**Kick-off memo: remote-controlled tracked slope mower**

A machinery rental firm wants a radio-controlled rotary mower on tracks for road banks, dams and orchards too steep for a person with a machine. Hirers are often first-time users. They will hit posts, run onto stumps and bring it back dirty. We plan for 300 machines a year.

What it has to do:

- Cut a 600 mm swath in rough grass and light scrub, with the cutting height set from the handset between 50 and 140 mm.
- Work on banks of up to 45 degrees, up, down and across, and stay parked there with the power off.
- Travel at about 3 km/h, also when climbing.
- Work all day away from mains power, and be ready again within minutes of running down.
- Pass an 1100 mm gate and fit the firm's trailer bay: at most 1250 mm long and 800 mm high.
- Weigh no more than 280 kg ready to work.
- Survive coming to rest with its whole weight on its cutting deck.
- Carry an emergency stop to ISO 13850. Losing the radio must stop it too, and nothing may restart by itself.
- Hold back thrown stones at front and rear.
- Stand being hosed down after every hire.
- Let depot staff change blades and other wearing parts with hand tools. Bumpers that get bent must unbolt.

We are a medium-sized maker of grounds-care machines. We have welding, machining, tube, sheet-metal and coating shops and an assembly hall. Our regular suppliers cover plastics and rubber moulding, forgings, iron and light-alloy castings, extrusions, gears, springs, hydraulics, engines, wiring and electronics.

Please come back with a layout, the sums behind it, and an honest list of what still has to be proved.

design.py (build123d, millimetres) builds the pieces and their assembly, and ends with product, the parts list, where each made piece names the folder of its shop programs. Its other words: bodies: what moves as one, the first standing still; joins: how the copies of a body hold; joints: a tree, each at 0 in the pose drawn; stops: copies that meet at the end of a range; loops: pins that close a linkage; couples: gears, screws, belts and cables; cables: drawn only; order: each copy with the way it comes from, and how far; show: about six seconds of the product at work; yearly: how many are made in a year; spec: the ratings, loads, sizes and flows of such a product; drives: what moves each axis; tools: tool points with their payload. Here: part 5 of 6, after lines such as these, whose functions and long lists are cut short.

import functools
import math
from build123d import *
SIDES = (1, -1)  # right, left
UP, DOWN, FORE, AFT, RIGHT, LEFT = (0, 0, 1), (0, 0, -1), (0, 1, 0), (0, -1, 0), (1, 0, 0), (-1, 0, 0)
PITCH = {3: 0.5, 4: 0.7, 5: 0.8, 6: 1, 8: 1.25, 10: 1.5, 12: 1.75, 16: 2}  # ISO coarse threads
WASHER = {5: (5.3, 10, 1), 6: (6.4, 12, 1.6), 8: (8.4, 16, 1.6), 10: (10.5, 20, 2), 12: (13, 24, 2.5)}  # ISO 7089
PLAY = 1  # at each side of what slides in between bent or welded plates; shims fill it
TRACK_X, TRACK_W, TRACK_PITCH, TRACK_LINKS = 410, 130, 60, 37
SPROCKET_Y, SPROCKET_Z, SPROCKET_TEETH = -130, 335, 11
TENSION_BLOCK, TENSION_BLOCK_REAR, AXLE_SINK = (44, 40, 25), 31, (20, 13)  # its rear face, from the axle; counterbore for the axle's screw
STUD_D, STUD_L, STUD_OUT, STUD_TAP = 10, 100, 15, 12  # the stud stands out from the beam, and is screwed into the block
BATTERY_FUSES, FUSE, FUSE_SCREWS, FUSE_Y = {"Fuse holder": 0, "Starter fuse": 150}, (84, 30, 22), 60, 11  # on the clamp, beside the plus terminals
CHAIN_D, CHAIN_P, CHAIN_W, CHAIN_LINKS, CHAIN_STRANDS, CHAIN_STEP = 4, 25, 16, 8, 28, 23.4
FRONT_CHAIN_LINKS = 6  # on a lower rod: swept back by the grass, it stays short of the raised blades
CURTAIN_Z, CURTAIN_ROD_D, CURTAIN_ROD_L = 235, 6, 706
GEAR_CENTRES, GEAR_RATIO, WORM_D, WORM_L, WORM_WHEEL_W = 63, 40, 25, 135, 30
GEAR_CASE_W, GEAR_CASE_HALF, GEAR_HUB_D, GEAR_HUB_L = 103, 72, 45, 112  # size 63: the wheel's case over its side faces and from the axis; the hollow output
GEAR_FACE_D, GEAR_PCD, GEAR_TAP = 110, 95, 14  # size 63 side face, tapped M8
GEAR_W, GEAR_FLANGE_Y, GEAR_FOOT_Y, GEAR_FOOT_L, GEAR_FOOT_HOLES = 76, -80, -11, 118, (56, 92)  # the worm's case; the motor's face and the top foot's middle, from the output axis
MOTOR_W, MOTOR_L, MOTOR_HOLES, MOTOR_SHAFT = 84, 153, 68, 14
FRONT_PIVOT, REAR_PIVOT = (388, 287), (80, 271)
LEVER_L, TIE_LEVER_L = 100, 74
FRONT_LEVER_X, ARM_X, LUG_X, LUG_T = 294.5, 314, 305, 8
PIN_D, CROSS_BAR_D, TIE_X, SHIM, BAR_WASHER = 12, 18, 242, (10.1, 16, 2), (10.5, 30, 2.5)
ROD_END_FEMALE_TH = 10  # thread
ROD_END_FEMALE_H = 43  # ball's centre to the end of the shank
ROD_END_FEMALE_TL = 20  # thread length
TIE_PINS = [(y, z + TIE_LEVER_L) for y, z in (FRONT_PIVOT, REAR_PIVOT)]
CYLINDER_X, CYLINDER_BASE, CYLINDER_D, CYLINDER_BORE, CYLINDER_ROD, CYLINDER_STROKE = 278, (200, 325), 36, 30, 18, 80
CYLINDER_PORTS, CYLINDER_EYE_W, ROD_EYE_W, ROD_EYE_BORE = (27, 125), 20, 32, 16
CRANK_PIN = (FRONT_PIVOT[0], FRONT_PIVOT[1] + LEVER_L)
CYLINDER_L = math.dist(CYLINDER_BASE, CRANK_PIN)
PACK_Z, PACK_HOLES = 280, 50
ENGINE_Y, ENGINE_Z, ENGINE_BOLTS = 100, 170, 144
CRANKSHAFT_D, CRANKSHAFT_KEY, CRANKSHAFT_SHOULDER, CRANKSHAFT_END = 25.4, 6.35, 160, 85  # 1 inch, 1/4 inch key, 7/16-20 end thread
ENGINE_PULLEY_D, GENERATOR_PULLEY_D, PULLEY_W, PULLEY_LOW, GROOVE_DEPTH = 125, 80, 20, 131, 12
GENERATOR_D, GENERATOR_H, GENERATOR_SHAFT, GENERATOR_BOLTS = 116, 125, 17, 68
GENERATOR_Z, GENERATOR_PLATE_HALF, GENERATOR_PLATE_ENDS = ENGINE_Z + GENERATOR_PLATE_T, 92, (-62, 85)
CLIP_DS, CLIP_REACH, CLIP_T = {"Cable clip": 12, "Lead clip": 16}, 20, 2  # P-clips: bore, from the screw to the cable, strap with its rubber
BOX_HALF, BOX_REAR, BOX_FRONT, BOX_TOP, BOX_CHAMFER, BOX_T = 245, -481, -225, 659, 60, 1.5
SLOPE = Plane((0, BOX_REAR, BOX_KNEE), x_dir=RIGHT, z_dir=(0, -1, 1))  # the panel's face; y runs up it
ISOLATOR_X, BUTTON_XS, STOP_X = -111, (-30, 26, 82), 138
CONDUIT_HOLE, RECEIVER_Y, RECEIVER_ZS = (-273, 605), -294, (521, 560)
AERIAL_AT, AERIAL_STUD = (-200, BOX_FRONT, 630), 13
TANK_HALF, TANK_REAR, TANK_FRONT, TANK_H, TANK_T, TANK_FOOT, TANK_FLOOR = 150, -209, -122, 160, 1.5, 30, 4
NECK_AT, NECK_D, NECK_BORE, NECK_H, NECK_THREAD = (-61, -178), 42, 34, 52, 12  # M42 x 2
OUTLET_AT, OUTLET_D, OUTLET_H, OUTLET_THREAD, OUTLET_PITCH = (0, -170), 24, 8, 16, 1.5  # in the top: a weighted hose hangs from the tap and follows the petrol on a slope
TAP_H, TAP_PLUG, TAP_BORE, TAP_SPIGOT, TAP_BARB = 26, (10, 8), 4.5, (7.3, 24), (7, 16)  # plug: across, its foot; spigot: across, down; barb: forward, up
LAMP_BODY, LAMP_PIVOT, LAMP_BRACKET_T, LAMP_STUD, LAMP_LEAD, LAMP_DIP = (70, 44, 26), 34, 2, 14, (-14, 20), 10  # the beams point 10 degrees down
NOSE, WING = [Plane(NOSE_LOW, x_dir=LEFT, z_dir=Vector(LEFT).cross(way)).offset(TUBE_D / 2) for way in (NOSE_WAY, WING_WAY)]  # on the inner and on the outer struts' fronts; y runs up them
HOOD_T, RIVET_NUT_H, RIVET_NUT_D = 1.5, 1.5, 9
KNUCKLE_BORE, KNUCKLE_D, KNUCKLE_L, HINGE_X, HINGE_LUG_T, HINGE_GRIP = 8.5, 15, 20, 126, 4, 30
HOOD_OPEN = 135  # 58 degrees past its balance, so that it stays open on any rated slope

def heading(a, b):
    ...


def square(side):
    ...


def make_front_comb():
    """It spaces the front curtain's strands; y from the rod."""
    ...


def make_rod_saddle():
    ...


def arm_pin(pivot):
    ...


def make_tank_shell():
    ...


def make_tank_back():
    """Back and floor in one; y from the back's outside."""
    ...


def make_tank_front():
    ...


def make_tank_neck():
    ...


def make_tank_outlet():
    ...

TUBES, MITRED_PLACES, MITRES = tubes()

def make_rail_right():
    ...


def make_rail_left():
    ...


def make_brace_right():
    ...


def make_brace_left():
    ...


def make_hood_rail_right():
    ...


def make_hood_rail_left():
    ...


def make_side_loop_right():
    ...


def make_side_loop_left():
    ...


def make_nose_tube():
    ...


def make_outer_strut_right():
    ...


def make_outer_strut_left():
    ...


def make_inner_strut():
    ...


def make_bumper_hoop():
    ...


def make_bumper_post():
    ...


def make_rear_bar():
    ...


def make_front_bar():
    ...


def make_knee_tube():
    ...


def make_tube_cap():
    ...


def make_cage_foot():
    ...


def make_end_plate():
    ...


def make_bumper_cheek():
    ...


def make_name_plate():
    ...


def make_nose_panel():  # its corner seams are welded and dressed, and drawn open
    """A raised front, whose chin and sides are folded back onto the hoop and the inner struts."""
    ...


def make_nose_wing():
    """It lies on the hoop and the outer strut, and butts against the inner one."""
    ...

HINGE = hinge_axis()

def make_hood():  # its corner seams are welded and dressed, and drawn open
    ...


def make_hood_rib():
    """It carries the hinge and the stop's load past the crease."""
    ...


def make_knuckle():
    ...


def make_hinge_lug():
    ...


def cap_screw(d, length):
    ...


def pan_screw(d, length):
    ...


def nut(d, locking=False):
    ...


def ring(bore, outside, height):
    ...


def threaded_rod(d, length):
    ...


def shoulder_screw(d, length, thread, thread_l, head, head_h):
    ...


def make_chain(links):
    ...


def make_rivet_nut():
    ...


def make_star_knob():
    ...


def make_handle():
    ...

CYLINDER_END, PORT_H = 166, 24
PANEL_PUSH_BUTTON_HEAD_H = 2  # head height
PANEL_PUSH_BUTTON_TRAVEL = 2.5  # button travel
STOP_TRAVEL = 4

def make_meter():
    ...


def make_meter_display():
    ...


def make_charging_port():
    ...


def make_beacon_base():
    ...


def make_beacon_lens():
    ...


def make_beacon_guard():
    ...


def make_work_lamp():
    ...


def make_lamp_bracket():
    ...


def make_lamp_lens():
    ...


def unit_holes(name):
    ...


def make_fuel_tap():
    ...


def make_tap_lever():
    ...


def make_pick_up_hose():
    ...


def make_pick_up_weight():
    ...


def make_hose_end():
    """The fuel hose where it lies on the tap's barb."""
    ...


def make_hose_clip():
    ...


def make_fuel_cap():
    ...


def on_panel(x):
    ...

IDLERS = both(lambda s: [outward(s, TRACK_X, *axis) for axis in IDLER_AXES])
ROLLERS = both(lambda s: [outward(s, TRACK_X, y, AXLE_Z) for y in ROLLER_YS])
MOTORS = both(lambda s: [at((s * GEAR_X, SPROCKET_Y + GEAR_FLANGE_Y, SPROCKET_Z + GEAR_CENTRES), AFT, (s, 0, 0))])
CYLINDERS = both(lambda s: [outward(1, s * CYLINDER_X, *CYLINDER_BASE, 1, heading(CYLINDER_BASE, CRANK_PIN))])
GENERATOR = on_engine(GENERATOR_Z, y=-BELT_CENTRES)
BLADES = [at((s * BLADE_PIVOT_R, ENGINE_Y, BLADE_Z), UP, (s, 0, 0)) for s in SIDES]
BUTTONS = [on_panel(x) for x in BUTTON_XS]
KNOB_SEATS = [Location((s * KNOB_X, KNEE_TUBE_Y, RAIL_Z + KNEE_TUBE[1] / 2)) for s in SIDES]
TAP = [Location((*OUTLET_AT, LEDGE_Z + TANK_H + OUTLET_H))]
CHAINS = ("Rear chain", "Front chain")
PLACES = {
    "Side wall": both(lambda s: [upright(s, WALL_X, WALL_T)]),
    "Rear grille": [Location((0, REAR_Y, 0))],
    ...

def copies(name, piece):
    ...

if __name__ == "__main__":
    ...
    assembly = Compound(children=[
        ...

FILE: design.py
        *copies("Meter", make_meter()),  # Meter
        *copies("Meter display", make_meter_display()),  # Meter display
        *copies("Charging port", make_charging_port()),  # Charging port
        *copies("Port screw", pan_screw(3, 10)),  # Port screw
        *copies("Port nut", nut(3, True)),  # Port nut
        *copies("Beacon base", make_beacon_base()),  # Beacon base
        *copies("Beacon lens", make_beacon_lens()),  # Beacon lens
        *copies("Beacon guard", make_beacon_guard()),  # Beacon guard
        *copies("Beacon screw", cap_screw(5, 16)),  # Beacon screw
        *copies("Beacon washer", ring(*WASHER[5])),  # Beacon washer
        *copies("Beacon nut", nut(5, True)),  # Beacon nut
        *copies("Tank shell", make_tank_shell()),  # Tank shell
        *copies("Tank back", make_tank_back()),  # Tank back
        *copies("Tank front", make_tank_front()),  # Tank front
        *copies("Tank neck", make_tank_neck()),  # Tank neck
        *copies("Fuel cap", make_fuel_cap()),  # Fuel cap
        *copies("Tank outlet", make_tank_outlet()),  # Tank outlet
        *copies("Fuel tap", make_fuel_tap()),  # Fuel tap
        *copies("Tap lever", make_tap_lever()),  # Tap lever
        *copies("Pick-up hose", make_pick_up_hose()),  # Pick-up hose
        *copies("Pick-up weight", make_pick_up_weight()),  # Pick-up weight
        *copies("Hose end", make_hose_end()),  # Hose end
        *copies("Hose clip", make_hose_clip()),  # Hose clip
        *copies("Tank screw", cap_screw(6, 16)),  # Tank screw
        *copies("Tank nut", nut(6, True)),  # Tank nut
        *copies("Rail right", make_rail_right()),  # Rail right
        *copies("Rail left", make_rail_left()),  # Rail left
        *copies("Brace right", make_brace_right()),  # Brace right
        *copies("Brace left", make_brace_left()),  # Brace left
        *copies("Hood rail right", make_hood_rail_right()),  # Hood rail right
        *copies("Hood rail left", make_hood_rail_left()),  # Hood rail left
        *copies("Side loop right", make_side_loop_right()),  # Side loop right
        *copies("Side loop left", make_side_loop_left()),  # Side loop left
        *copies("Nose tube", make_nose_tube()),  # Nose tube
        *copies("Tube cap", make_tube_cap()),  # Tube cap
        *copies("Knee tube", make_knee_tube()),  # Knee tube
        *copies("Outer strut right", make_outer_strut_right()),  # Outer strut right
        *copies("Outer strut left", make_outer_strut_left()),  # Outer strut left
        *copies("Inner strut", make_inner_strut()),  # Inner strut
        *copies("Nose panel", make_nose_panel()),  # Nose panel
        *copies("Nose wing", make_nose_wing()),  # Nose wing
        *copies("Cage foot", make_cage_foot()),  # Cage foot
        *copies("Bumper hoop", make_bumper_hoop()),  # Bumper hoop
        *copies("Bumper post", make_bumper_post()),  # Bumper post
        *copies("Rear bar", make_rear_bar()),  # Rear bar
        *copies("Front bar", make_front_bar()),  # Front bar
        *copies("End plate", make_end_plate()),  # End plate
        *copies("Bumper cheek", make_bumper_cheek()),  # Bumper cheek
        *copies("Name plate", make_name_plate()),  # Name plate
        *copies("Hinge lug", make_hinge_lug()),  # Hinge lug
        *copies("Knuckle", make_knuckle()),  # Knuckle
        *copies("Hood rib", make_hood_rib()),  # Hood rib
        *copies("Front comb", make_front_comb()),  # Front comb
        *copies("Hood", make_hood()),  # Hood
        *copies("Rod saddle", make_rod_saddle()),  # Rod saddle
        *copies("Foot screw", cap_screw(8, 25)),  # Foot screw
        *copies("Foot washer", ring(*WASHER[8])),  # Foot washer
        *copies("Foot nut", nut(8, True)),  # Foot nut
        *copies("Bumper screw", cap_screw(8, 20)),  # Bumper screw
        *copies("Bumper washer", ring(*WASHER[8])),  # Bumper washer
        *copies("Bumper nut", nut(8, True)),  # Bumper nut
        *copies("Cheek screw", cap_screw(8, 25)),  # Cheek screw
        *copies("Cheek washer", ring(*WASHER[8])),  # Cheek washer
        *copies("Cheek shim", ring(8.4, 18, PLAY)),  # Cheek shim
        *copies("Cheek nut", nut(8, True)),  # Cheek nut
        *copies("Work lamp", make_work_lamp()),  # Work lamp
        *copies("Lamp lens", make_lamp_lens()),  # Lamp lens
        *copies("Lamp bracket", make_lamp_bracket()),  # Lamp bracket
        *copies("Lamp screw", pan_screw(6, 12)),  # Lamp screw
        *copies("Lamp nut", nut(8, True)),  # Lamp nut
        *copies("Curtain rod", threaded_rod(CURTAIN_ROD_D, CURTAIN_ROD_L)),  # Curtain rod
        *copies("Curtain nut", nut(6, True)),  # Curtain nut
        *copies("Curtain jam nut", nut(6)),  # Curtain jam nut
        *copies("Rear chain", make_chain(CHAIN_LINKS)),  # Rear chain
        *copies("Front chain", make_chain(FRONT_CHAIN_LINKS)),  # Front chain
        *copies("Hinge screw", shoulder_screw(8, HINGE_GRIP, 6, 11, 13, 5.5)),  # Hinge screw
        *copies("Hinge washer", ring(*WASHER[6])),  # Hinge washer
        *copies("Hinge nut", nut(6, True)),  # Hinge nut
        *copies("Rivet nut", make_rivet_nut()),  # Rivet nut
        *copies("Knob", make_star_knob()),  # Knob
        *copies("Handle", make_handle()),  # Handle
        *copies("Handle screw", cap_screw(6, 16)),  # Handle screw
        *copies("Handle nut", nut(6, True)),  # Handle nut
    ])


# ---------------------------------------------------------------- the product

S235, DC01, C45, FREE_CUTTING, IRON = "mild steel S235", "steel DC01", "steel C45", "free-cutting steel 11SMnPb30", "ductile iron"
BLACK, RED, ZINC, DARK, PLASTIC = "#1b1b1e paint", "#ee1120 paint", "zinc steel", "blackened steel", "black plastic"

GEARBOX = "worm gearbox size 63, 40:1, rated 108 Nm and 1.1 kW at 2800 rpm, 185 Nm at 500 rpm, hollow output 25 mm, synthetic oil, square motor flange, side face with 65 H8 recess"
MOTOR = "brushless motor 24 V 1100 W, 3000 rpm, 3.5 Nm, with Hall sensors and spring-applied holding brake 4 Nm"
CYLINDER = "hydraulic cylinder 30/18 x 80, eyes 12 and 16 mm, 100 bar"
PETROL_ENGINE = "single-cylinder petrol motor 452 cc, 9.2 kW, vertical shaft 25.4 mm, with governor, electric start, rectified 12 V 3 A charging coil, automatic choke, fuel filter and fuel pump"
ALTERNATOR = "brushless generator 28 V 1500 W with regulator"
BEARING_6204, BEARING_6205 = "sealed ball bearing 6204-2RS C3, 20 x 47 x 14", "sealed ball bearing 6205-2RS C3, 25 x 52 x 15"  # the presses take half of the C3 clearance
SHIM_12, SHIM_8 = "shim washer 13 x 26 x 1", "shim washer 8.4 x 18 x 1"  # thinner or thicker as the gap needs
ROD_END = "female rod end ISO 12240-4 K, M10, right-hand, bore 10, 14 kN"
ISOLATOR = "rotary isolator switch 3 x 63 A, poles in parallel, plate 64 x 64"
STOP = "emergency stop button 22 mm, 35 mm head, twist release, 2 NC and 1 NO"
BUTTON = "panel push button 19 mm, momentary, flush, 5 A"
METER = "LCD battery meter 8 to 63 V, 61 x 33, snap-in"
BEACON = "LED beacon 24 V 3 W, red, with base gasket and mesh guard"
LAMP = "LED work lamp 24 V 10 W"
FUEL_TAP = "fuel tap M16 x 1.5 with NBR seals, detent and 8 mm barb"
FUEL_PICK_UP = "swinging fuel pick-up: limp FKM hose with a weighted strainer"
CORRUGATED = "corrugated conduit NW 13"
PATCH = " with locking patch"  # DIN 267-28, on screws that have no lock nut: the engine shakes them


def made(name, material, finish, threads=None):
    return {"folder": name.lower().replace(" ", "_"), "material": material, "finish": finish, **({"threads": threads} if threads else {})}


def bought(what, material, finish, grams, threads=None, **more):
    return {"bought": what, "material": material, "finish": finish, "grams": grams, **({"threads": threads} if threads else {}), **more}


def male(d, start, end, pitch=None):
    return [{"male": True, "d": d, "pitch": pitch or PITCH[d], "from": tuple(start), "to": tuple(end)}]


def female(d, start, end, pitch=None):
    return [{**male(d, start, end, pitch)[0], "male": False}]


def tapped_holes(d, points, depth):
    return [thread for point in points for thread in female(d, Vector(*point), Vector(*point) + depth)]


def gearbox_threads(s):
    return (tapped_holes(6, [(u, GEAR_FLANGE_Y, GEAR_CENTRES + v) for u, v in square(MOTOR_HOLES)], (0, 11, 0))
            + tapped_holes(8, [(s * GEAR_CASE_W / 2, u, v) for u, v in square(GEAR_PCD / math.sqrt(2))], (-GEAR_TAP * s, 0, 0)))


def unit_threads(name):
    return tapped_holes(5, unit_holes(name), (0, 0, 11.5))


RIVET_NUT = bought("rivet nut M6, flat head", "steel", ZINC, 4, female(6, (0, 0, RIVET_NUT_H), (0, 0, -13)))

PIECES = {
    "Side wall": made("Side wall", S235, BLACK),
    "Rear grille": made("Rear grille", S235, BLACK),
    "Front plate": made("Front plate", S235, BLACK),
    "Beam right": made("Beam right", S235, BLACK),
    "Beam left": made("Beam left", S235, BLACK),
    "Gusset": made("Gusset", S235, BLACK),
    "Front gusset": made("Front gusset", S235, BLACK),
    "Cross tube": made("Cross tube", S235, BLACK),
    "Tension lug": made("Tension lug", S235, BLACK),
    "Cylinder shelf": made("Cylinder shelf", S235, BLACK),
    "Pivot pad": made("Pivot pad", S235, BLACK),
    "Cylinder ear": made("Cylinder ear", S235, BLACK),
    "Box tab": made("Box tab", S235, BLACK),
    "Battery tray": made("Battery tray", S235, BLACK),
    "Battery pan": made("Battery pan", S235, BLACK),
    "Battery clamp": made("Battery clamp", S235, BLACK),
    "Clamp spacer": made("Clamp spacer", S235, ZINC),
    "Tray screw": {"bought": "ISO4017 M12x25", "finish": DARK},
    "Tray nut": {"bought": "ISO7040 M12"},
    "Tray shim": bought(SHIM_12, "steel", ZINC, 3),
    "Tray grommet": bought("membrane grommet for a 32 mm hole, pierced for two leads", "rubber", "black rubber", 5),
    "Battery": bought("sealed lead-acid battery 12 V 20 Ah", "ABS", PLASTIC, 5800),
    "Battery pad": bought("EPDM sponge pad 100 x 50 x 4, self-adhesive", "foam", "black rubber", 3),
    "Pan screw": {"bought": "ISO4017 M6x12" + PATCH},
    "Pan nut": {"bought": "CLINCH M6"},
    "Clamp pad": bought("EPDM sponge strip 10 x 10, self-adhesive", "foam", "black rubber", 8),
    "Clamp screw": bought("hexagon bolt M6 x 90" + PATCH, "steel", ZINC, 22, male(6, (0, 0, -66), (0, 0, -90))),
    "Clamp nut": {"bought": "CLINCH M6"},
    "Fuse screw": {"bought": "ISO7045 M5x12" + PATCH},
    "Battery socket": bought("keyed two-pole battery socket 120 A", "PC", "grey plastic", 70),
    "Battery plug": bought("keyed two-pole battery plug 120 A, with sprung detent contacts", "PC", "grey plastic", 70),
    "Socket screw": {"bought": "ISO7045 M4x30"},
    "Socket nut": {"bought": "ISO10511 M4"},
    "Track": bought("rubber track 130 x 60 x 37 with steel cords and cores", "rubber", "#2b2d31 rubber", 8200),
    "Idler": made("Idler", IRON, BLACK),
    "Idler bearing inner": bought(BEARING_6204, "bearing steel", "steel", 32),
    "Idler bearing outer": bought(BEARING_6204, "bearing steel", "steel", 78),
    "Idler axle": made("Idler axle", C45, ZINC),
    "Bearing spacer": made("Bearing spacer", S235, ZINC),
    "Idler spacer": made("Idler spacer", S235, ZINC),
    "Idler shim": bought(SHIM_12, "steel", ZINC, 3),
    "Rear axle screw": {"bought": "ISO4017 M12x25" + PATCH, "finish": DARK},
    "Rear axle washer": {"bought": "ISO7089 M12", "finish": DARK},
    "Tension block": made("Tension block", S235, BLACK, female(STUD_D, (-TENSION_BLOCK_REAR, 0, STUD_OUT), (STUD_TAP - TENSION_BLOCK_REAR, 0, STUD_OUT))),
    "Tension stud": {"bought": "ROD M10x100" + PATCH, "finish": ZINC},
    "Tension nut": {"bought": "ISO4032 M10", "finish": DARK},
    "Tension washer": {"bought": "ISO7089 M10"},
    "Tension lock nut": {"bought": "ISO7040 M10"},
    "Front axle screw": {"bought": "ISO4762 M12x35" + PATCH, "finish": DARK},
    "Roller carrier": made("Roller carrier", IRON, BLACK),
    "Roller axle": made("Roller axle", C45, "steel"),
    "Roller bearing inner": bought(BEARING_6204, "bearing steel", "steel", 32),
    "Roller bearing outer": bought(BEARING_6204, "bearing steel", "steel", 78),
    "Roller wheel": made("Roller wheel", IRON, BLACK),
    "Roller cap": made("Roller cap", FREE_CUTTING, BLACK),
    "Carrier screw": {"bought": "ISO7380 M10x20" + PATCH, "finish": DARK},
    "Carrier washer": {"bought": "ISO7089 M10"},
    "Gearbox right": bought(GEARBOX, "aluminium", "#c3c9c8 paint", 3700, gearbox_threads(1)),
    "Gearbox left": bought(GEARBOX, "aluminium", "#c3c9c8 paint", 3700, gearbox_threads(-1)),
    "Worm wheel": bought(GEARBOX, "bronze", "bronze", 1900),
    "Worm": bought(GEARBOX, "steel", "steel", 600),
    "Gearbox cap": bought(GEARBOX, "rubber NBR", "black rubber", 6),
    "Motor case": bought(MOTOR, "aluminium", BLACK, 2900),
    "Motor rotor": bought(MOTOR, "steel", "steel", 1300),
    "Motor brake": bought(MOTOR, "steel", "steel", 450),
    "Motor cap screw": bought(MOTOR, "steel", ZINC, 1),
    "Motor plug": bought("keyed motor plug, sealed, 3 x 70 A and 7 signal contacts", "PA6", PLASTIC, 35),
    "Motor key": bought("parallel key DIN 6885 A 5 x 5 x 22", "steel", "steel", 4),
    "Motor screw": {"bought": "ISO4762 M6x20" + PATCH, "finish": ZINC},
    "Bearing housing": made("Bearing housing", S235, BLACK),
    "Housing screw": {"bought": "ISO4762 M8x25" + PATCH, "finish": ZINC},
    "Drive shaft": made("Drive shaft", C45, "steel"),
    "Shaft bearing inner": bought(BEARING_6205, "bearing steel", "steel", 40),
    "Shaft bearing outer": bought(BEARING_6205, "bearing steel", "steel", 90),
    "Shaft key": bought("parallel key DIN 6885 A 8 x 7 x 32", "steel", "steel", 13),
    "Sprocket": made("Sprocket", IRON, RED),
    "Shaft screw": {"bought": "ISO4017 M10x20" + PATCH, "finish": DARK},
    "Shaft washer": bought("large washer M10", "steel", DARK, 22),
    "Sprocket screw": {"bought": "ISO4762 M10x20" + PATCH, "finish": DARK},
    "Sprocket washer": made("Sprocket washer", S235, DARK),
    "Crank hub": made("Crank hub", S235, BLACK),
    "Crank bush": bought("flanged plain bush 30 x 34 x 26, flange 42, plastic", "acetal", "grey plastic", 9),
    "Front lever": made("Front lever", S235, BLACK),
    "Tie lever": made("Tie lever", S235, BLACK),
    "Lift arm": made("Lift arm", S235, BLACK),
    "Pivot stub": made("Pivot stub", C45, ZINC),
    "Pivot screw": {"bought": "ISO4017 M16x30" + PATCH, "finish": DARK},
    "Cross bar": made("Cross bar", C45, DARK),
    "Cross bar washer": bought("large washer ISO 7093 M10", "steel", DARK, 12),
    "Cross bar nut": {"bought": "ISO7040 M10", "finish": DARK},
    "Rod end": bought(ROD_END, "zinc steel", ZINC, 54, female(ROD_END_FEMALE_TH, (0, 0, -ROD_END_FEMALE_H), (0, 0, ROD_END_FEMALE_TL - ROD_END_FEMALE_H))),
    "Rod end ball": bought(ROD_END, "bearing steel", "chrome", 17),
    "Tie rod": made("Tie rod", S235, ZINC),
    "Tie rod nut": {"bought": "ISO4032 M10"},
    "Tie pin": {"bought": "ISO4762 M10x25" + PATCH, "finish": ZINC},
    "Tie pin shim": bought("shim ring DIN 988 10 x 16 x 2", "steel", ZINC, 1.9),
    "Cylinder barrel": bought(CYLINDER, "steel", "#24272c paint", 700, [thread for x, k in zip(CYLINDER_PORTS, SIDES) for thread in female(9.7, (x + 3 * k, PORT_H, 0), (x + 3 * k, PORT_H - 7, 0), 0.907)]),
    "Cylinder rod": bought(CYLINDER, "steel", "chrome", 370),
    "Cylinder eye": bought(CYLINDER, "steel", "#24272c paint", 200),
    "Base fitting": bought("banjo hose fitting G 1/8, DN6, with bonded seals, bent 75 degrees", "steel", "nickel", 70, male(9.7, (0, 0, 0), (0, 0, -6), 0.907)),
    "Gland fitting": bought("banjo hose fitting G 1/8, DN6, with bonded seals, bent 60 degrees", "steel", "nickel", 70, male(9.7, (0, 0, 0), (0, 0, -6), 0.907)),
    "Cylinder pin": bought("clevis pin 12 x 35 with groove", "steel", ZINC, 36),
    "Cylinder clip": {"bought": "DIN6799 9"},
    "Deck pin": bought("stepped pivot screw 12 x 10, M10 x 10" + PATCH, "steel", ZINC, 25, male(10, (0, 0, -10), (0, 0, -20))),
    "Power pack": bought("reversible hydraulic power pack 24 V 150 W, 0.9 l/min, with reversing contactor 80 A, pilot check valves and a relief valve set to 30 bar", "aluminium", BLACK, 3400, tapped_holes(8, [(s * PACK_HOLES / 2, 0, 0) for s in SIDES], (0, -17, 0))),
    "Pack screw": {"bought": "ISO4017 M8x16" + PATCH},
    "Deck": made("Deck", S235, BLACK),
    "Front deck lug": made("Front deck lug", S235, BLACK),
    "Rear deck lug": made("Rear deck lug", S235, BLACK),
    "Engine mount": made("Engine mount", S235, BLACK),
    "Belt guard": made("Belt guard", S235, BLACK),
    "Belt hatch": made("Belt hatch", S235, BLACK),
    "Hatch screw": {"bought": "ISO4017 M6x12" + PATCH},
    "Hatch nut": {"bought": "CLINCH M6"},
    "Mount screw": {"bought": "ISO4017 M10x20"},
    "Mount nut": {"bought": "ISO7040 M10"},
    "Engine block": bought(PETROL_ENGINE, "aluminium", "aluminium", 13500, tapped_holes(8, square(ENGINE_BOLTS), (0, 0, 26))),
    "Crankshaft": bought(PETROL_ENGINE, "steel", DARK, 8500, female(11.1, (0, 0, CRANKSHAFT_END - ENGINE_Z), (0, 0, CRANKSHAFT_END - ENGINE_Z + 32), 1.27)),
    "Engine shroud": bought(PETROL_ENGINE, "PP", "#26262a plastic", 1100),
    "Fan ring": bought(PETROL_ENGINE, "PP", "#c8323a plastic", 40),
    "Fan grille": bought(PETROL_ENGINE, "PP", PLASTIC, 60),
    "Shroud bracket": bought(PETROL_ENGINE, "steel", ZINC, 100),
    "Silencer": bought(PETROL_ENGINE, "steel", BLACK, 2050),
    "Silencer guard": bought(PETROL_ENGINE, "steel", BLACK, 150),
    "Filler tube": bought(PETROL_ENGINE, "PA6", PLASTIC, 40),
    "Air cleaner": bought(PETROL_ENGINE, "PP", PLASTIC, 1300),
    "Starter": bought(PETROL_ENGINE, "steel", BLACK, 1500),
    "Oil cap": bought(PETROL_ENGINE, "PA6", "#f0b818 plastic", 30),
    "Engine screw": {"bought": "ISO4017 M8x25" + PATCH},
    "Crankshaft key": bought("parallel key 6.35 x 6.35 x 60", "steel", "steel", 18),
    "Engine pulley": made("Engine pulley", "aluminium 6061-T6", "aluminium"),
    "V-belt": bought("V-belt AX, raw edge, cogged, 13 x 8, inside length 750", "rubber", "black rubber", 82, flexible=True),
    "Generator pulley": made("Generator pulley", "aluminium 6061-T6", "aluminium"),
    "Generator case": bought(ALTERNATOR, "aluminium", "aluminium", 2800, tapped_holes(8, square(GENERATOR_BOLTS), (0, 0, 20))),
    "Generator rotor": bought(ALTERNATOR, "steel", "steel", 1600, female(8, (0, 0, PULLEY_LOW + 1 - GENERATOR_Z), (0, 0, PULLEY_LOW + 23 - GENERATOR_Z))),
    "Generator key": bought("parallel key DIN 6885 A 5 x 5 x 25", "steel", "steel", 5),
    "Generator screw": {"bought": "ISO4017 M8x20" + PATCH},
    "Generator washer": {"bought": "ISO7089 M8"},
    "Generator plate": made("Generator plate", S235, BLACK),
    "Slide screw": {"bought": "ISO4017 M8x20" + PATCH},
    "Slide washer": bought("heavy washer DIN 7349 M8", "steel", ZINC, 9),
    "Slide nut": bought("square weld nut DIN 928 M8", "mild steel", BLACK, 7, female(8, (0, 0, 0), (0, 0, 6.5))),
    "Jack lug": made("Jack lug", S235, BLACK),
    "Jack screw": {"bought": "ISO4017 M8x70"},
    "Jack nut": {"bought": "ISO4032 M8"},
    "Cable clip": bought("rubber-lined P-clip 12 mm, M6", "steel", ZINC, 10),
    "Lead clip": bought("rubber-lined P-clip 16 mm, M6", "steel", ZINC, 12),
    "Clip screw": {"bought": "ISO4017 M6x12" + PATCH},
    "Clip nut": {"bought": "CLINCH M6"},
    "Pulley screw": {"bought": "ISO4017 M8x20" + PATCH},
    "Pulley washer": bought("heavy washer DIN 7349 M8", "steel", ZINC, 9),
    "Blade hub": made("Blade hub", C45, ZINC),
    "Blade carrier": made("Blade carrier", "structural steel S355", BLACK),
    "Hub screw": {"bought": "ISO4017 M8x20" + PATCH},
    "Crankshaft screw": bought("hexagon screw 7/16-20 UNF x 2, grade 8, fully threaded" + PATCH, "steel", ZINC, 50, male(11.1, (0, 0, 0), (0, 0, -51), 1.27)),
    "Crankshaft washer": bought("hardened blade washer 7/16, 50 x 5", "steel", ZINC, 73),
    "Blade": made("Blade", "wear steel 450 HB", BLACK),
    "Blade bush": made("Blade bush", C45, DARK),
    "Blade spacer": made("Blade spacer", C45, DARK),
    "Blade screw": {"bought": "ISO10642 M12x55 class 10.9", "finish": DARK},
    "Blade washer": bought("thick washer DIN 7349 M12, 300 HV", "steel", ZINC, 27),
    "Blade nut": {"bought": "ISO7040 M12"},
    "Box body": made("Box body", DC01, BLACK),
    "Box cover": made("Box cover", DC01, BLACK),
    "Box side right": made("Box side right", DC01, BLACK),
    "Box side left": made("Box side left", DC01, BLACK),
    "Seal rail": made("Seal rail", DC01, BLACK),
    "Cover seal": bought("EPDM sponge tape 6 x 2, self-adhesive", "foam", "black rubber", 4),
    "Tab screw": {"bought": "ISO4762 M8x20", "finish": ZINC},
    "Tab washer": {"bought": "ISO7089 M8"},
    "Tab nut": {"bought": "ISO7040 M8"},
    "Cover screw": {"bought": "ISO4762 M6x16" + PATCH, "finish": ZINC},
    "Cover washer": bought("sealing washer M6, 12 x 1.6, with bonded EPDM", "stainless steel 304", ZINC, 1),
    "Cover nut": RIVET_NUT,
    "Conduit grommet": bought("membrane grommet for a 50 mm hole, pierced for three conduits", "rubber", "black rubber", 11),
    "Inner conduit": bought(CORRUGATED, "PA6", PLASTIC, 5, flexible=True),
    "Outer conduit": bought(CORRUGATED + ", longer", "PA6", PLASTIC, 6, flexible=True),
    "Cable tie": bought("cable tie 4.8 x 160", "PA6", PLASTIC, 1, flexible=True),
    "Lead grommet": bought("rubber grommet 4 for a 10 mm hole", "rubber", "black rubber", 0.5),
    "Grommet right": bought("membrane grommet for a 50 mm hole, pierced for three leads", "rubber", "black rubber", 11),
    "Grommet left": bought("membrane grommet for a 50 mm hole, pierced for three leads", "rubber", "black rubber", 11),
    "Aerial": bought("low-profile aerial 2.4 GHz, M8 stud, with coaxial lead", "ABS", PLASTIC, 15, male(8, (0, 0, 0), (0, 0, -AERIAL_STUD))),
    "Aerial nut": {"bought": "ISO7040 M8"},
    "Motor driver": bought("two-channel brushless motor driver 24 V, 2 x 60 A, 100 A peak, with RC input, isolated 24 V enable input, start ramp and two brake outputs", "aluminium", "aluminium", 1300, unit_threads("Motor driver")),
    "Contactor": bought("contactor 24 V coil, 200 A", "PA6", PLASTIC, 430, unit_threads("Contactor")),
    "Fuse holder": bought("covered fuse holder with MIDI fuse 150 A", "PA6", PLASTIC, 60, unit_threads("Fuse holder")),
    "Starter fuse": bought("covered fuse holder with MIDI fuse 125 A", "PA6", PLASTIC, 60, unit_threads("Starter fuse")),
    "Generator fuse": bought("covered fuse holder with MIDI fuse 70 A", "PA6", PLASTIC, 60, unit_threads("Generator fuse")),
    "Socket fuses": bought("two-way fuse holder with stud inputs and 15 A blade fuses", "PA6", PLASTIC, 30, unit_threads("Socket fuses")),
    "Control fuses": bought("two-way fuse holder with stud inputs and blade fuses of 7.5 and 20 A", "PA6", PLASTIC, 30, unit_threads("Control fuses")),
    "Starter solenoid": bought("starter solenoid 150 A, 24 V coil", "steel", "brass", 220, unit_threads("Starter solenoid")),
    "Unit screw": {"bought": "ISO7045 M5x12" + PATCH},
    "Standoff": {"bought": "STANDOFF M3x8"},
    "Relay board": made("Relay board", "FR4", "green"),
    "Board screw": {"bought": "ISO7045 M3x6"},
    "Receiver": bought("radio receiver 2.4 GHz, 10 channels, 5 V, with sum signal, aerial socket and failsafe", "ABS", PLASTIC, 20, tapped_holes(4, [(0, s * (RECEIVER_ZS[1] - RECEIVER_ZS[0]) / 2) for s in SIDES], (0, 0, 10))),
    "Receiver screw": {"bought": "ISO7045 M4x10"},
    "Isolator plate": bought(ISOLATOR, "PA6", "#f5c211 plastic", 30, male(22, (0, 0, -0.5), (0, 0, -10), 1.5)),
    "Isolator knob": bought(ISOLATOR, "PA6", "#c42328 plastic", 30),
    "Isolator switch": bought(ISOLATOR, "PA6", "grey plastic", 220, female(22, (0, 0, -BOX_T), (0, 0, -10.5), 1.5)),
    "Stop body": bought(STOP, "zinc", "chrome", 30, male(22, (0, 0, -0.5), (0, 0, -13), 1.5)),
    "Stop head": bought(STOP, "PA6", "#d8203a plastic", 9),
    "Stop contacts": bought(STOP, "PA6", "grey plastic", 32, female(22, (0, 0, -BOX_T), (0, 0, -13.5), 1.5)),
    "Button body": bought(BUTTON, "stainless steel 304", "stainless steel", 21.6, male(19, (0, 0, 0), (0, 0, -16), 1)),
    "Green button": bought(BUTTON, "stainless steel 304", "#4fae86 paint", 3.6),
    "Red button": bought(BUTTON, "stainless steel 304", "#dc6a70 paint", 3.6),
    "Button nut": bought(BUTTON, "nickel brass", "nickel", 4.2, female(19, (0, 0, -2), (0, 0, -5), 1)),
    "Meter": bought(METER, "ABS", "#d5dde0 plastic", 18),
    "Meter display": bought(METER, "glass", "#8fc3d6 plastic", 0.5),
    "Charging port": bought("panel socket XT60 with dust cap, 30 A", "PA6", PLASTIC, 12),
    "Port screw": {"bought": "ISO7045 M3x10"},
    "Port nut": {"bought": "ISO10511 M3"},
    "Beacon base": bought(BEACON, "steel", BLACK, 130),
    "Beacon lens": bought(BEACON, "PC", "#f01820 plastic", 35),
    "Beacon guard": bought(BEACON, "steel", BLACK, 70),
    "Beacon screw": {"bought": "ISO4762 M5x16", "finish": ZINC},
    "Beacon washer": {"bought": "ISO7089 M5"},
    "Beacon nut": {"bought": "ISO7040 M5"},
    "Tank shell": made("Tank shell", DC01, BLACK),
    "Tank back": made("Tank back", DC01, BLACK),
    "Tank front": made("Tank front", DC01, BLACK),
    "Tank neck": made("Tank neck", S235, BLACK, male(NECK_D, (0, 0, NECK_H), (0, 0, NECK_H - NECK_THREAD), 2)),
    "Fuel cap": bought("fuel cap M42 x 2 with NBR seal, vented through a roll-over valve that petrol shuts and a vacuum opens", "PA6", PLASTIC, 45, female(NECK_D, (0, 0, -NECK_THREAD), (0, 0, 0), 2)),
    "Tank outlet": made("Tank outlet", S235, BLACK, female(OUTLET_THREAD, (0, 0, OUTLET_H), (0, 0, -TANK_T), OUTLET_PITCH)),
    "Fuel tap": bought(FUEL_TAP, "brass", "nickel", 70, male(OUTLET_THREAD, (0, 0, 0), (0, 0, -OUTLET_H), OUTLET_PITCH)),
    "Tap lever": bought(FUEL_TAP, "acetal", PLASTIC, 4),
    "Pick-up hose": bought(FUEL_PICK_UP, "rubber FKM", "black rubber", 9),
    "Pick-up weight": bought(FUEL_PICK_UP, "brass", "brass", 22),
    "Hose end": bought("fuel hose 7 x 11, NBR", "rubber", "black rubber", 1.5),
    "Hose clip": bought("one-ear hose clip 12 mm", "stainless steel 304", "stainless steel", 2),
    "Tank screw": {"bought": "ISO4762 M6x16", "finish": ZINC},
    "Tank nut": {"bought": "ISO7040 M6"},
    "Rail right": made("Rail right", S235, RED),
    "Rail left": made("Rail left", S235, RED),
    "Brace right": made("Brace right", S235, RED),
    "Brace left": made("Brace left", S235, RED),
    "Hood rail right": made("Hood rail right", S235, RED),
    "Hood rail left": made("Hood rail left", S235, RED),
    "Side loop right": made("Side loop right", S235, RED),
    "Side loop left": made("Side loop left", S235, RED),
    "Nose tube": made("Nose tube", S235, RED),
    "Tube cap": made("Tube cap", S235, RED),
    "Knee tube": made("Knee tube", S235, RED),
    "Outer strut right": made("Outer strut right", S235, RED),
    "Outer strut left": made("Outer strut left", S235, RED),
    "Inner strut": made("Inner strut", S235, RED),
    "Nose panel": made("Nose panel", S235, RED),
    "Nose wing": made("Nose wing", S235, RED),
    "Cage foot": made("Cage foot", S235, RED),
    "Bumper hoop": made("Bumper hoop", S235, RED),
    "Bumper post": made("Bumper post", S235, RED),
    "Rear bar": made("Rear bar", S235, RED),
    "Front bar": made("Front bar", S235, RED),
    "End plate": made("End plate", S235, RED),
    "Bumper cheek": made("Bumper cheek", S235, RED),
    "Name plate": made("Name plate", S235, RED),
    "Hinge lug": made("Hinge lug", S235, RED),
    "Knuckle": made("Knuckle", S235, RED),
    "Hood rib": made("Hood rib", S235, RED),
    "Front comb": made("Front comb", S235, RED),
    "Hood": made("Hood", DC01, RED),
    "Rod saddle": made("Rod saddle", S235, BLACK),
    "Foot screw": {"bought": "ISO4762 M8x25", "finish": ZINC},
    "Foot washer": {"bought": "ISO7089 M8"},
    "Foot nut": {"bought": "ISO7040 M8"},
    "Bumper screw": {"bought": "ISO4762 M8x20", "finish": ZINC},
    "Bumper washer": {"bought": "ISO7089 M8"},
    "Bumper nut": {"bought": "ISO7040 M8"},
    "Cheek screw": {"bought": "ISO4762 M8x25", "finish": ZINC},
    "Cheek washer": {"bought": "ISO7089 M8"},
    "Cheek shim": bought(SHIM_8, "steel", ZINC, 1.5),
    "Cheek nut": {"bought": "ISO7040 M8"},
    "Work lamp": bought(LAMP, "aluminium", BLACK, 110, [thread for s in SIDES for thread in tapped_holes(6, [(s * LAMP_BODY[0] / 2, 0)], (-14 * s, 0, 0))]),
    "Lamp lens": bought(LAMP, "PC", "white plastic", 5),
    "Lamp bracket": bought("tilting lamp bracket 70 mm, with M8 stud", "stainless steel 304", BLACK, 58, male(8, (0, 0, 0), (0, 0, -LAMP_STUD))),
    "Lamp screw": {"bought": "ISO7045 M6x12" + PATCH},
    "Lamp nut": {"bought": "ISO7040 M8"},
    "Curtain rod": {"bought": "ROD M6x706", "finish": ZINC},
    "Curtain nut": {"bought": "ISO7040 M6"},
    "Curtain jam nut": {"bought": "ISO4032 M6"},
    "Rear chain": bought("link chain 4 x 25, 8 links, zinc-plated", "mild steel", ZINC, 57),
    "Front chain": bought("link chain 4 x 25, 6 links, zinc-plated", "mild steel", ZINC, 43),
    "Hinge screw": bought("socket shoulder screw ISO 7379, 8 x 30, thread M6 x 11", "alloy steel 12.9", DARK, 19, male(6, (0, 0, -HINGE_GRIP), (0, 0, -HINGE_GRIP - 11))),
    "Hinge washer": {"bought": "ISO7089 M6"},
    "Hinge nut": {"bought": "ISO7040 M6"},
    "Rivet nut": RIVET_NUT,
    "Knob": bought("star knob 29, M6x12 stud" + PATCH, "PA6", PLASTIC, 14, male(6, (0, 0, 0), (0, 0, -12))),
    "Handle": bought("bridge handle 94 mm", "PA6", PLASTIC, 35),
    "Handle screw": {"bought": "ISO4762 M6x16", "finish": ZINC},
    "Handle nut": {"bought": "ISO7040 M6"},
}


def each(*names):
    return [f"{name}-{k + 1}" for name in names for k in range(len(PLACES[name]))]


def share(k, parts, *names):
    """The k-th of so many equal shares of each kind's copies."""
    return [copy for name in names for copy in each(name)[k * len(PLACES[name]) // parts:(k + 1) * len(PLACES[name]) // parts]]


def place_of(copy):
    name, _, k = copy.rpartition("-")
    return PLACES[name][int(k) - 1]


def spot(place, point=(0, 0, 0)):
    return [round(v, 3) for v in (place * Location(point)).position]


def way_of(place, way=UP):
    return [round(v, 5) + 0.0 for v in (place * Location(way)).position - place.position]


def joined(how, ones, others):
    """Joins two lists of copies in order; the shorter one's copies each take their share of the longer."""
    n = max(len(ones), len(others))
    return [[ones[k * len(ones) // n], others[k * len(others) // n], how] for k in range(n)]


def put(copies, way=UP, travel=600, **more):
    return [{"put": [copies] if isinstance(copies, str) else copies, "from": list(way), "travel": travel, **more}]


def fit(copies, travel=40, way=UP):
    """Steps that bring copies in along their own axes."""
    steps = {}
    for copy in copies:
        steps.setdefault(tuple(way_of(place_of(copy), way)), []).append(copy)
    return [step for axis, those in steps.items() for step in put(those, axis, travel)]


def fasten(name, k=0, parts=1, travel=40):
    return [step for part, run in (("washer", 10), ("screw", travel), ("nut", 22)) if f"{name} {part}" in PLACES for step in fit(share(k, parts, f"{name} {part}"), run)]


def group(name, first, *steps):
    return [{"group": name, "steps": [{"put": first}] + [step for some in steps for step in some]}]


def hinge(name, at, axis, on="frame", **more):
    return {"name": name, "type": "hinge", "on": on, "moves": name, "at": list(at), "axis": list(axis), **more}


def slide(name, at, axis, on="frame", **more):
    return {**hinge(name, at, axis, on, **more), "type": "slide"}


HANDS = list(enumerate(zip(("right", "left"), SIDES)))
CORNERS = [f"{hand} {end}" for _, (hand, _) in HANDS for end in ("rear", "front")]
CRANKS = [f"{hand} {end} crank" for _, (hand, _) in HANDS for end in ("front", "rear")]
CRANK_PARTS = ("Crank hub", "Crank bush", "Lift arm", "Deck pin", "Tie lever", "Tie pin", "Tie pin shim", "Rod end ball")
BUTTON_CAPS = {"start button": "Green button-1", "engine stop button": "Red button-1", "reset button": "Green button-2"}
BASE_TO_PIVOT = math.dist(FRONT_PIVOT, CYLINDER_BASE)
FULL_STROKE_ANGLE = math.degrees(math.acos((BASE_TO_PIVOT ** 2 + LEVER_L ** 2 - (CYLINDER_L + CYLINDER_STROKE) ** 2) / (2 * LEVER_L * BASE_TO_PIVOT)))
LIFT_ANGLE = round(90 + FULL_STROKE_ANGLE - heading(FRONT_PIVOT, CYLINDER_BASE) - 0.05, 1)  # 122 mm of lift
SIDE_LOOPS, OUTER_STRUTS = ("Side loop right", "Side loop left"), ("Outer strut right", "Outer strut left")
ENGINE_FIXED = ["Engine block", "Engine shroud", "Fan ring", "Fan grille", "Shroud bracket", "Silencer", "Silencer guard", "Air cleaner", "Starter", "Filler tube", "Oil cap"]

BODIES = {
    "frame": each("Side wall"),
    **{f"{hand} sprocket": share(k, 2, "Sprocket", "Drive shaft", "Worm wheel", "Shaft bearing inner", "Shaft washer", "Shaft screw", "Sprocket washer", "Sprocket screw") + each("Shaft key")[k::2] for k, (hand, _) in HANDS},
    **{f"{hand} motor": share(k, 2, "Motor rotor", "Worm", "Motor key") for k, (hand, _) in HANDS},
    **{f"{corner} idler": share(k, 4, "Idler", "Idler bearing outer") for k, corner in enumerate(CORNERS)},
    **{f"{corner} roller": share(k, 4, "Roller axle", "Roller bearing inner", "Roller wheel", "Roller cap") for k, corner in enumerate(CORNERS)},
    "front crank": share(0, 4, *CRANK_PARTS) + share(2, 4, *CRANK_PARTS) + each("Front lever", "Cross bar", "Cross bar washer", "Cross bar nut"),
    **{f"{hand} rear crank": share(2 * k + 1, 4, *CRANK_PARTS) for k, (hand, _) in HANDS},
    **{f"{hand} tie rod": share(k, 2, "Tie rod", "Rod end", "Tie rod nut") for k, (hand, _) in HANDS},
    **{f"{hand} cylinder": share(k, 2, "Cylinder barrel", "Base fitting", "Gland fitting") for k, (hand, _) in HANDS},
    **{f"{hand} ram": share(k, 2, "Cylinder rod", "Cylinder eye") for k, (hand, _) in HANDS},
    "deck": each("Deck", "Front deck lug", "Rear deck lug", "Engine mount", "Mount screw", "Mount nut", "Engine screw", "Generator case", "Generator screw", "Generator washer",
                 "Generator plate", "Slide screw", "Slide washer", "Slide nut", "Jack lug", "Jack screw", "Jack nut", "Cable clip", "Lead clip", "Clip screw", "Clip nut",
                 "V-belt", "Belt guard", "Belt hatch", "Hatch screw", "Hatch nut", *ENGINE_FIXED),
    "rotor": each("Crankshaft", "Crankshaft key", "Engine pulley", "Blade hub", "Blade carrier", "Hub screw", "Crankshaft screw", "Crankshaft washer", "Blade bush", "Blade spacer", "Blade screw", "Blade washer", "Blade nut"),
    **{f"blade {k + 1}": share(k, 2, "Blade") for k in range(2)},
    "generator": each("Generator rotor", "Generator key", "Generator pulley", "Pulley screw", "Pulley washer"),
    "hood": each("Hood", "Hood rib", "Knuckle", "Handle", "Handle screw", "Handle nut"),
    **{f"{hand} knob": share(k, 2, "Knob") for k, (hand, _) in HANDS},
    "fuel cap": each("Fuel cap"),
    "fuel tap": each("Tap lever"),
    "isolator": each("Isolator knob"),
    "emergency stop": each("Stop head"),
    **{name: [cap] for name, cap in BUTTON_CAPS.items()},
}

JOINTS = [
    *[hinge(f"{hand} sprocket", (s * TRACK_X, SPROCKET_Y, SPROCKET_Z), LEFT) for _, (hand, s) in HANDS],
    *[hinge(f"{hand} motor", spot(MOTORS[k]), FORE) for k, (hand, _) in HANDS],
    # the front axles also slide 40 mm in their slots, and are locked where the tracks are taut
    *[hinge(f"{corner} idler", spot(place), LEFT) for corner, place in zip(CORNERS, IDLERS)],
    *[hinge(f"{corner} roller", spot(place), LEFT) for corner, place in zip(CORNERS, ROLLERS)],
    {**hinge("front crank", (ARM_X, *FRONT_PIVOT), LEFT, range=[0, LIFT_ANGLE]), "name": "lift"},
    *[hinge(f"{hand} rear crank", (s * ARM_X, *REAR_PIVOT), LEFT) for _, (hand, s) in HANDS],
    hinge("deck", (LUG_X, *arm_pin(FRONT_PIVOT)), LEFT, "front crank"),
    *[hinge(f"{hand} tie rod", (s * TIE_X, *TIE_PINS[0]), LEFT, "front crank") for _, (hand, s) in HANDS],
    *[hinge(f"{hand} cylinder", (s * CYLINDER_X, *CYLINDER_BASE), LEFT) for _, (hand, s) in HANDS],
    *[slide(f"{hand} ram", spot(CYLINDERS[k], (CYLINDER_END, 0, 0)), way_of(CYLINDERS[k], RIGHT), f"{hand} cylinder") for k, (hand, _) in HANDS],
    hinge("rotor", (0, ENGINE_Y, ENGINE_Z), DOWN, "deck"),
    *[hinge(f"blade {k + 1}", spot(place), UP, "rotor", holds_by="load") for k, place in enumerate(BLADES)],  # they fly out by their own speed and give way to stones
    hinge("generator", spot(GENERATOR[0]), DOWN, "deck"),  # its plate also slides 45 mm, and is locked where the belt is taut
    {**hinge("fuel cap", spot(PLACES["Fuel cap"][0]), UP, range=[0, 7 * 360], comes_out=True), "type": "screw", "pitch": 2},
    *[{"name": f"{hand} knob", "type": "screw", "on": "frame", "moves": f"{hand} knob", "at": spot(KNOB_SEATS[k]), "axis": UP, "pitch": PITCH[6], "range": [0, 16 * 360], "comes_out": True} for k, (hand, _) in HANDS],
    hinge("hood", tuple(HINGE), LEFT, range=[0, HOOD_OPEN], after={"right knob": 16 * 360, "left knob": 16 * 360}, holds_by="hand"),  # open, it rests past centre on the lugs
    hinge("fuel tap", spot(TAP[0], (0, 0, TAP_H)), UP, range=[0, 90], holds_by=["Tap lever-1", "Fuel tap-1"]),
    hinge("isolator", spot(on_panel(ISOLATOR_X)), SLOPE.z_dir, range=[0, 90], holds_by=["Isolator knob-1", "Isolator plate-1"]),
    slide("emergency stop", spot(on_panel(STOP_X)), -SLOPE.z_dir, range=[0, STOP_TRAVEL], holds_by=["Stop head-1", "Stop body-1"]),
    *[slide(name, spot(place, (0, 0, PANEL_PUSH_BUTTON_HEAD_H)), -SLOPE.z_dir, range=[0, PANEL_PUSH_BUTTON_TRAVEL]) for name, place in zip(BUTTON_CAPS, BUTTONS)],
]

LOOPS = [
    *[{"between": ["deck", f"{hand} rear crank"], "at": [s * LUG_X, *arm_pin(REAR_PIVOT)], "axis": RIGHT} for _, (hand, s) in HANDS],
    *[{"between": [f"{hand} tie rod", f"{hand} rear crank"], "at": [s * TIE_X, *TIE_PINS[1]], "axis": RIGHT} for _, (hand, s) in HANDS],
    *[{"between": [f"{hand} ram", "front crank"], "at": [s * CYLINDER_X, *CRANK_PIN], "axis": RIGHT} for _, (hand, s) in HANDS],
]

COUPLES = [
    *[{"follows": f"{hand} motor", "drive": f"{hand} sprocket", "ratio": GEAR_RATIO, "between": [f"Worm-{k + 1}", f"Worm wheel-{k + 1}"], "unit": True} for k, (hand, _) in HANDS],
    *[{"follows": f"{corner} {kind}", "drive": f"{corner.split()[0]} sprocket", "between": [wheel, f"Sprocket-{k // 2 + 1}"], "belt": f"Track-{k // 2 + 1}"}
      for k, corner in enumerate(CORNERS) for kind, wheel in (("idler", f"Idler-{k + 1}"), ("roller", f"Roller wheel-{2 * k + 1}"))],
    {"follows": "generator", "drive": "rotor", "between": ["Generator pulley-1", "Engine pulley-1"], "belt": "V-belt-1"},
]

JOINS = [join for how, ones, others in (
    ("weld", "Side wall", "Rear grille"), ("weld", "Side wall", "Front plate"), ("weld", "Side wall", ("Beam right", "Beam left")), ("weld", "Gusset", "Side wall"),
    ("weld", "Gusset", ("Beam right", "Beam left")), ("weld", "Front gusset", "Side wall"), ("weld", "Front gusset", ("Beam right", "Beam left")), ("weld", "Side wall", "Cross tube"),
    ("weld", "Tension lug", ("Beam right", "Beam left")), ("weld", "Cylinder shelf", "Side wall"), ("weld", "Pivot pad", "Side wall"), ("weld", "Cylinder ear", "Cylinder shelf"),
    ("weld", "Box tab", ("Rear grille", "Battery tray")), ("press", "Pan nut", "Battery tray"), ("press", "Clamp nut", "Battery pan"), ("glue", "Clamp pad", "Battery clamp"),
    ("press", "Battery plug", "Battery socket"), ("press", "Motor plug", "Motor case"), ("weld", "Rod saddle", ("Battery tray", "Front comb")), ("weld", "Front comb", "Front bar"),
    ("weld", ("Belt guard", "Slide nut", "Jack lug"), "Engine mount"), ("press", ("Hatch nut", "Clip nut"), "Deck"), ("weld", "Hood rib", "Hood"), ("clamp", "Hose clip", "Hose end"), ("press", "Hose end", "Fuel tap"),
    ("press", "Pick-up hose", "Fuel tap"), ("weld", "Seal rail", ("Box side right", "Box side left")), ("glue", "Cover seal", "Box body"), ("crimp", "Cover nut", "Box body"),
    ("press", "Outer conduit", "Conduit grommet"), ("tie", "Cable tie", ("Inner conduit", "Outer conduit")),
    ("press", "Idler bearing outer", "Idler"), ("press", "Roller bearing outer", "Roller carrier"), ("press", "Roller bearing inner", "Roller axle"), ("press", "Roller wheel", "Roller axle"),
    ("press", "Roller cap", "Roller wheel"), ("press", "Shaft bearing outer", "Bearing housing"), ("press", "Crank bush", "Crank hub"), ("weld", "Lift arm", "Crank hub"), ("weld", "Tie lever", "Crank hub"),
    ("weld", ("Front deck lug", "Rear deck lug"), "Deck"), ("weld", ("Box side right", "Box side left"), "Box body"), ("press", "Standoff", "Box body"), ("snap", "Meter", "Box body"),
    ("weld", ("Tank back", "Tank front", "Tank neck", "Tank outlet"), "Tank shell"), ("weld", "Tank back", "Tank front"),
    ("weld", "Bumper hoop", ("Rear bar", "Front bar")), ("weld", "Bumper post", ("Rear bar", "Front bar")), ("weld", "Bumper post", "Bumper hoop"), ("weld", "End plate", "Rear bar"),
    ("weld", "Bumper cheek", "Front bar"), ("weld", "Name plate", "Front bar"), ("weld", (*OUTER_STRUTS, "Inner strut", "Hood rail right", "Hood rail left", "Hinge lug"), "Nose tube"),
    ("weld", OUTER_STRUTS, SIDE_LOOPS), ("weld", "Nose panel", "Inner strut"), ("weld", "Nose wing", OUTER_STRUTS), ("weld", "Nose wing", "Inner strut"),
    ("weld", "Tube cap", ("Front bar", "Rear bar")), ("weld", "Knuckle", "Hood"), ("weld", ("Brace right", "Brace left"), SIDE_LOOPS), ("crimp", "Rivet nut", "Knee tube"),
    *[("weld", others, ("Rail right", "Rail left")) for others in (SIDE_LOOPS, "Knee tube", "Cage foot", ("Brace right", "Brace left"), ("Hood rail right", "Hood rail left"))],
) for join in joined(how, *[each(*names) if isinstance(names, tuple) else each(names) for names in (ones, others)])]
JOINS += (joined("weld", each("Front lever"), each("Crank hub")[::2]) + joined("weld", each("End plate"), ["Bumper hoop-1"])
          + joined("glue", each("Battery pad"), ["Battery-2"])
          # every strand swings by its top link on the rod, captive between the rod's nuts
          + [join for k, name in enumerate(CHAINS) for how, chains in (("linked", each(name)[1:-1]), ("rests", each(name)[::CHAIN_STRANDS - 1])) for join in joined(how, chains, [f"Curtain rod-{k + 1}"])]
          + joined("weld", each(*OUTER_STRUTS, "Inner strut", "Name plate", "Nose panel", "Nose wing"), ["Bumper hoop-2"]))


def idler_steps(k):
    inner, outer = share(k, 4, "Idler bearing inner"), share(k, 4, "Idler bearing outer")
    return group(f"idler {k + 1}", share(k, 4, "Idler"), fit([inner[1], outer[1]]), fit(share(k, 4, "Idler axle"), 130, DOWN), fit(share(k, 4, "Bearing spacer"), 60),
                 fit([inner[0], outer[0]], 60), fit(share(k, 4, "Idler spacer"))) + put(f"@idler {k + 1}", DOWN, 150)


def roller_steps(k):
    inner, outer = share(k, 4, "Roller bearing inner"), share(k, 4, "Roller bearing outer")
    return group(f"roller {k + 1}", share(k, 4, "Roller carrier"), fit([inner[1], outer[1]]), fit(share(k, 4, "Roller axle"), 90), fit([inner[0], outer[0]], 60),
                 fit(share(k, 4, "Roller wheel")), fit(share(k, 4, "Roller cap"))) + put(f"@roller {k + 1}", DOWN, 150)


def crank_steps(k):
    inboard = (-SIDES[k // 2], 0, 0)
    levers = [] if k % 2 else share(k // 2, 2, "Front lever")
    return group(CRANKS[k], share(k, 4, "Crank hub"), fit(share(k, 4, "Lift arm")), *[put(lever, inboard, 100) for lever in levers + share(k, 4, "Tie lever")], fit(share(k, 4, "Crank bush")))


def link_steps(k, hand):
    ends, nuts = share(k, 2, "Rod end", "Rod end ball"), share(k, 2, "Tie rod nut")
    return (group(f"{hand} tie rod", share(k, 2, "Tie rod"), fit(nuts, 50, DOWN), fit(ends))
            + group(f"{hand} cylinder", share(k, 2, "Cylinder barrel", "Cylinder rod", "Cylinder eye"), fit(share(k, 2, "Base fitting", "Gland fitting"))))


def drive_steps(k, hand, s):
    out, keys = (s, 0, 0), each("Shaft key")[k::2]
    return (group(f"{hand} motor", share(k, 2, "Motor case", "Motor rotor", "Motor brake", "Motor cap screw"), fit(share(k, 2, "Motor key"), 50, RIGHT))
            + group(f"{hand} drive", [f"Gearbox {hand}-1"] + share(k, 2, "Worm wheel", "Worm", "Gearbox cap"), put(f"@{hand} motor", AFT, 60), fit(share(k, 2, "Motor screw"), 180))
            + put(f"@{hand} drive", path=[[-10 * s, 0, 0], [0, 0, 600]])  # the hollow output's end enters the wall
            + put(share(k, 2, "Bearing housing"), out, 200) + fit(share(k, 2, "Housing screw"), 100) + group(f"{hand} shaft", share(k, 2, "Drive shaft"), fit(keys[:1], 20, RIGHT)) + put(f"@{hand} shaft", out, 300)
            + put(share(k, 2, "Shaft bearing inner", "Shaft bearing outer"), out, 100) + fit(keys[1:], 20, RIGHT) + put(share(k, 2, "Sprocket"), out, 100))


def bumper_steps(k):
    return put(share(k, 2, "Bumper post"), UP, 50) + put(share(k, 2, "Bumper hoop"), UP, 150)


def cage_side_steps(k, hand, s):
    brace = TUBES[f"brace {hand}"][0]
    return group(f"{hand} cage side", [f"Side loop {hand}-1"], put(f"Brace {hand}-1", tuple((brace[0] - brace[1]).normalized()), 40), put(f"Rail {hand}-1", (-0.58 * s, -0.66, 0.48), 60),
                 put(share(k, 2, "Cage foot"), DOWN, 30))


ALONG_NOSE = tuple(NOSE.y_dir)
ORDER = [
    {"put": ["Rear grille-1"]}, *put("Side wall-1", RIGHT), *put("Cross tube-1", LEFT), *put("Side wall-2", LEFT), *put("Front plate-1", FORE), *put("Beam right-1", RIGHT), *put("Beam left-1", LEFT),
    *put(each("Gusset")), *put(each("Front gusset")), *fit(each("Tension lug"), 30, (0, 1, 0)), *fit(each("Pivot pad"), 20, DOWN), *put(each("Cylinder shelf")), *put(each("Cylinder ear")), *put(each("Box tab")[:2]),
    *[step for k in range(4) for step in idler_steps(k) + roller_steps(k)], *put(each("Idler shim"), DOWN, 100), *fasten("Rear axle"), *fasten("Carrier"),
    *[step for k in range(4) for step in group(f"tensioner {k + 1}", share(k, 4, "Tension block"), put(f"Tension stud-{k + 1}", AFT, 30), put(f"Tension nut-{k + 1}", AFT, 70)) + put(f"@tensioner {k + 1}", FORE, 150)],
    *put(each("Tension washer"), AFT, 42), *put(each("Tension lock nut"), AFT, 42), *fit(each("Front axle screw"), 60),
    *put("Power pack-1"), *fit(each("Pack screw")),
    *[step for k in range(4) for step in crank_steps(k)], *[step for k, (hand, _) in HANDS for step in link_steps(k, hand)],
    *group("front lift", ["Cross bar-1"], *[put(item, (s, 0, 0), 120) for _, (hand, s) in HANDS for item in (f"@{hand} cylinder", f"@{hand} front crank")], fit(each("Cross bar washer")), fit(each("Cross bar nut")),
           *[put(f"@{hand} tie rod", (-s, 0, 0), 60) for _, (hand, s) in HANDS], put(each("Tie pin shim")[::2], FORE, 40), fit(each("Tie pin")[::2])),
    *put("@front lift"), *put("@right rear crank", DOWN, 400, path=[[-150, 0, 0], [0, 0, 400]]), *put("@left rear crank", DOWN, 400, path=[[150, 0, 0], [0, 0, 400]]),
    *fit(each("Pivot stub"), 120, DOWN), *fit(each("Pivot screw")), *put(each("Tie pin shim")[1::2]), *fit(each("Tie pin")[1::2]), *fit(each("Cylinder pin"), 50), *fit(each("Cylinder clip"), 30, LEFT),
    *group("deck", ["Deck-1"], put(each("Front deck lug", "Rear deck lug")), fit(each("Hatch nut", "Clip nut"), 15), put(each(*CLIP_DS)), fit(each("Clip screw"))), *put("@deck", DOWN), *fit(each("Deck pin")),
    *group("generator", ["Generator plate-1"], put(each("Generator case", "Generator rotor")), fasten("Generator"), fit(each("Generator key"), 12, RIGHT), put("Generator pulley-1", DOWN, 100), fasten("Pulley")),
    *group("engine", ["Engine mount-1"], put(each("Belt guard", "Slide nut"), DOWN, 60), put("Jack lug-1"), put(each("Crankshaft", *ENGINE_FIXED)), fit(each("Engine screw")),
           fit(each("Crankshaft key"), 12, RIGHT), put("Engine pulley-1", DOWN, 100), put("@generator"), [{"put": ["V-belt-1"], "in_place": "wound"}],
           group("jack", ["Jack screw-1"], put("Jack nut-1", AFT, 50)), put("@jack", FORE, 45), fit(each("Slide washer"), 10), fit(each("Slide screw"))),  # the jack tensions the belt, and the four screws lock it
    *put("@engine"), *fasten("Mount"), *put(each("Belt hatch"), DOWN), *fit(each("Hatch screw")),
    *group("rotor", ["Blade carrier-1"], put("Blade hub-1"), fit(each("Hub screw")), *[put(each(name), DOWN) for name in ("Blade spacer", "Blade", "Blade bush")], fasten("Blade", travel=70)),
    *put("@rotor", DOWN), *fasten("Crankshaft", travel=70),
    *group("tray", ["Battery tray-1"], put(each("Box tab")[2:]), put(each("Rod saddle")[:3], FORE, 20), fit(each("Pan nut"), 15), fit(each("Tray grommet"), 20), put(each("Battery socket")), fasten("Socket")),
    *put("@tray"), *put(each("Tray shim"), UP, 140), *fasten("Tray"),
    *[step for k, (hand, s) in HANDS for step in drive_steps(k, hand, s)], *fit(each("Shaft washer"), 10), *fasten("Sprocket", travel=200),
    *[step for k, (_, s) in HANDS for step in put(f"Shaft screw-{k + 1}", path=[[-30 * s, 0, 0], [0, 45, 0], [0, 0, 400]])],
    {"put": each("Track"), "in_place": "wound"},  # they are levered over the wheels with the front axles drawn back
    *group("clamp", ["Battery clamp-1"], put(each("Clamp pad"), DOWN, 50), put(each(*BATTERY_FUSES)), fit(each("Fuse screw"))),
    *group("middle battery", ["Battery-2"], fit(each("Battery pad"), 20)),
    *group("batteries", ["Battery pan-1"], fit(each("Clamp nut"), 15), put("@middle battery"), put(each("Battery")[::2]), put(each("Clamp spacer")), put("@clamp"), fit(each("Clamp screw"), 100)),
    *put("@batteries", DOWN), *fit(each("Pan screw")), *fit(each("Battery plug"), 30, RIGHT), *fit(each("Motor plug"), 25),
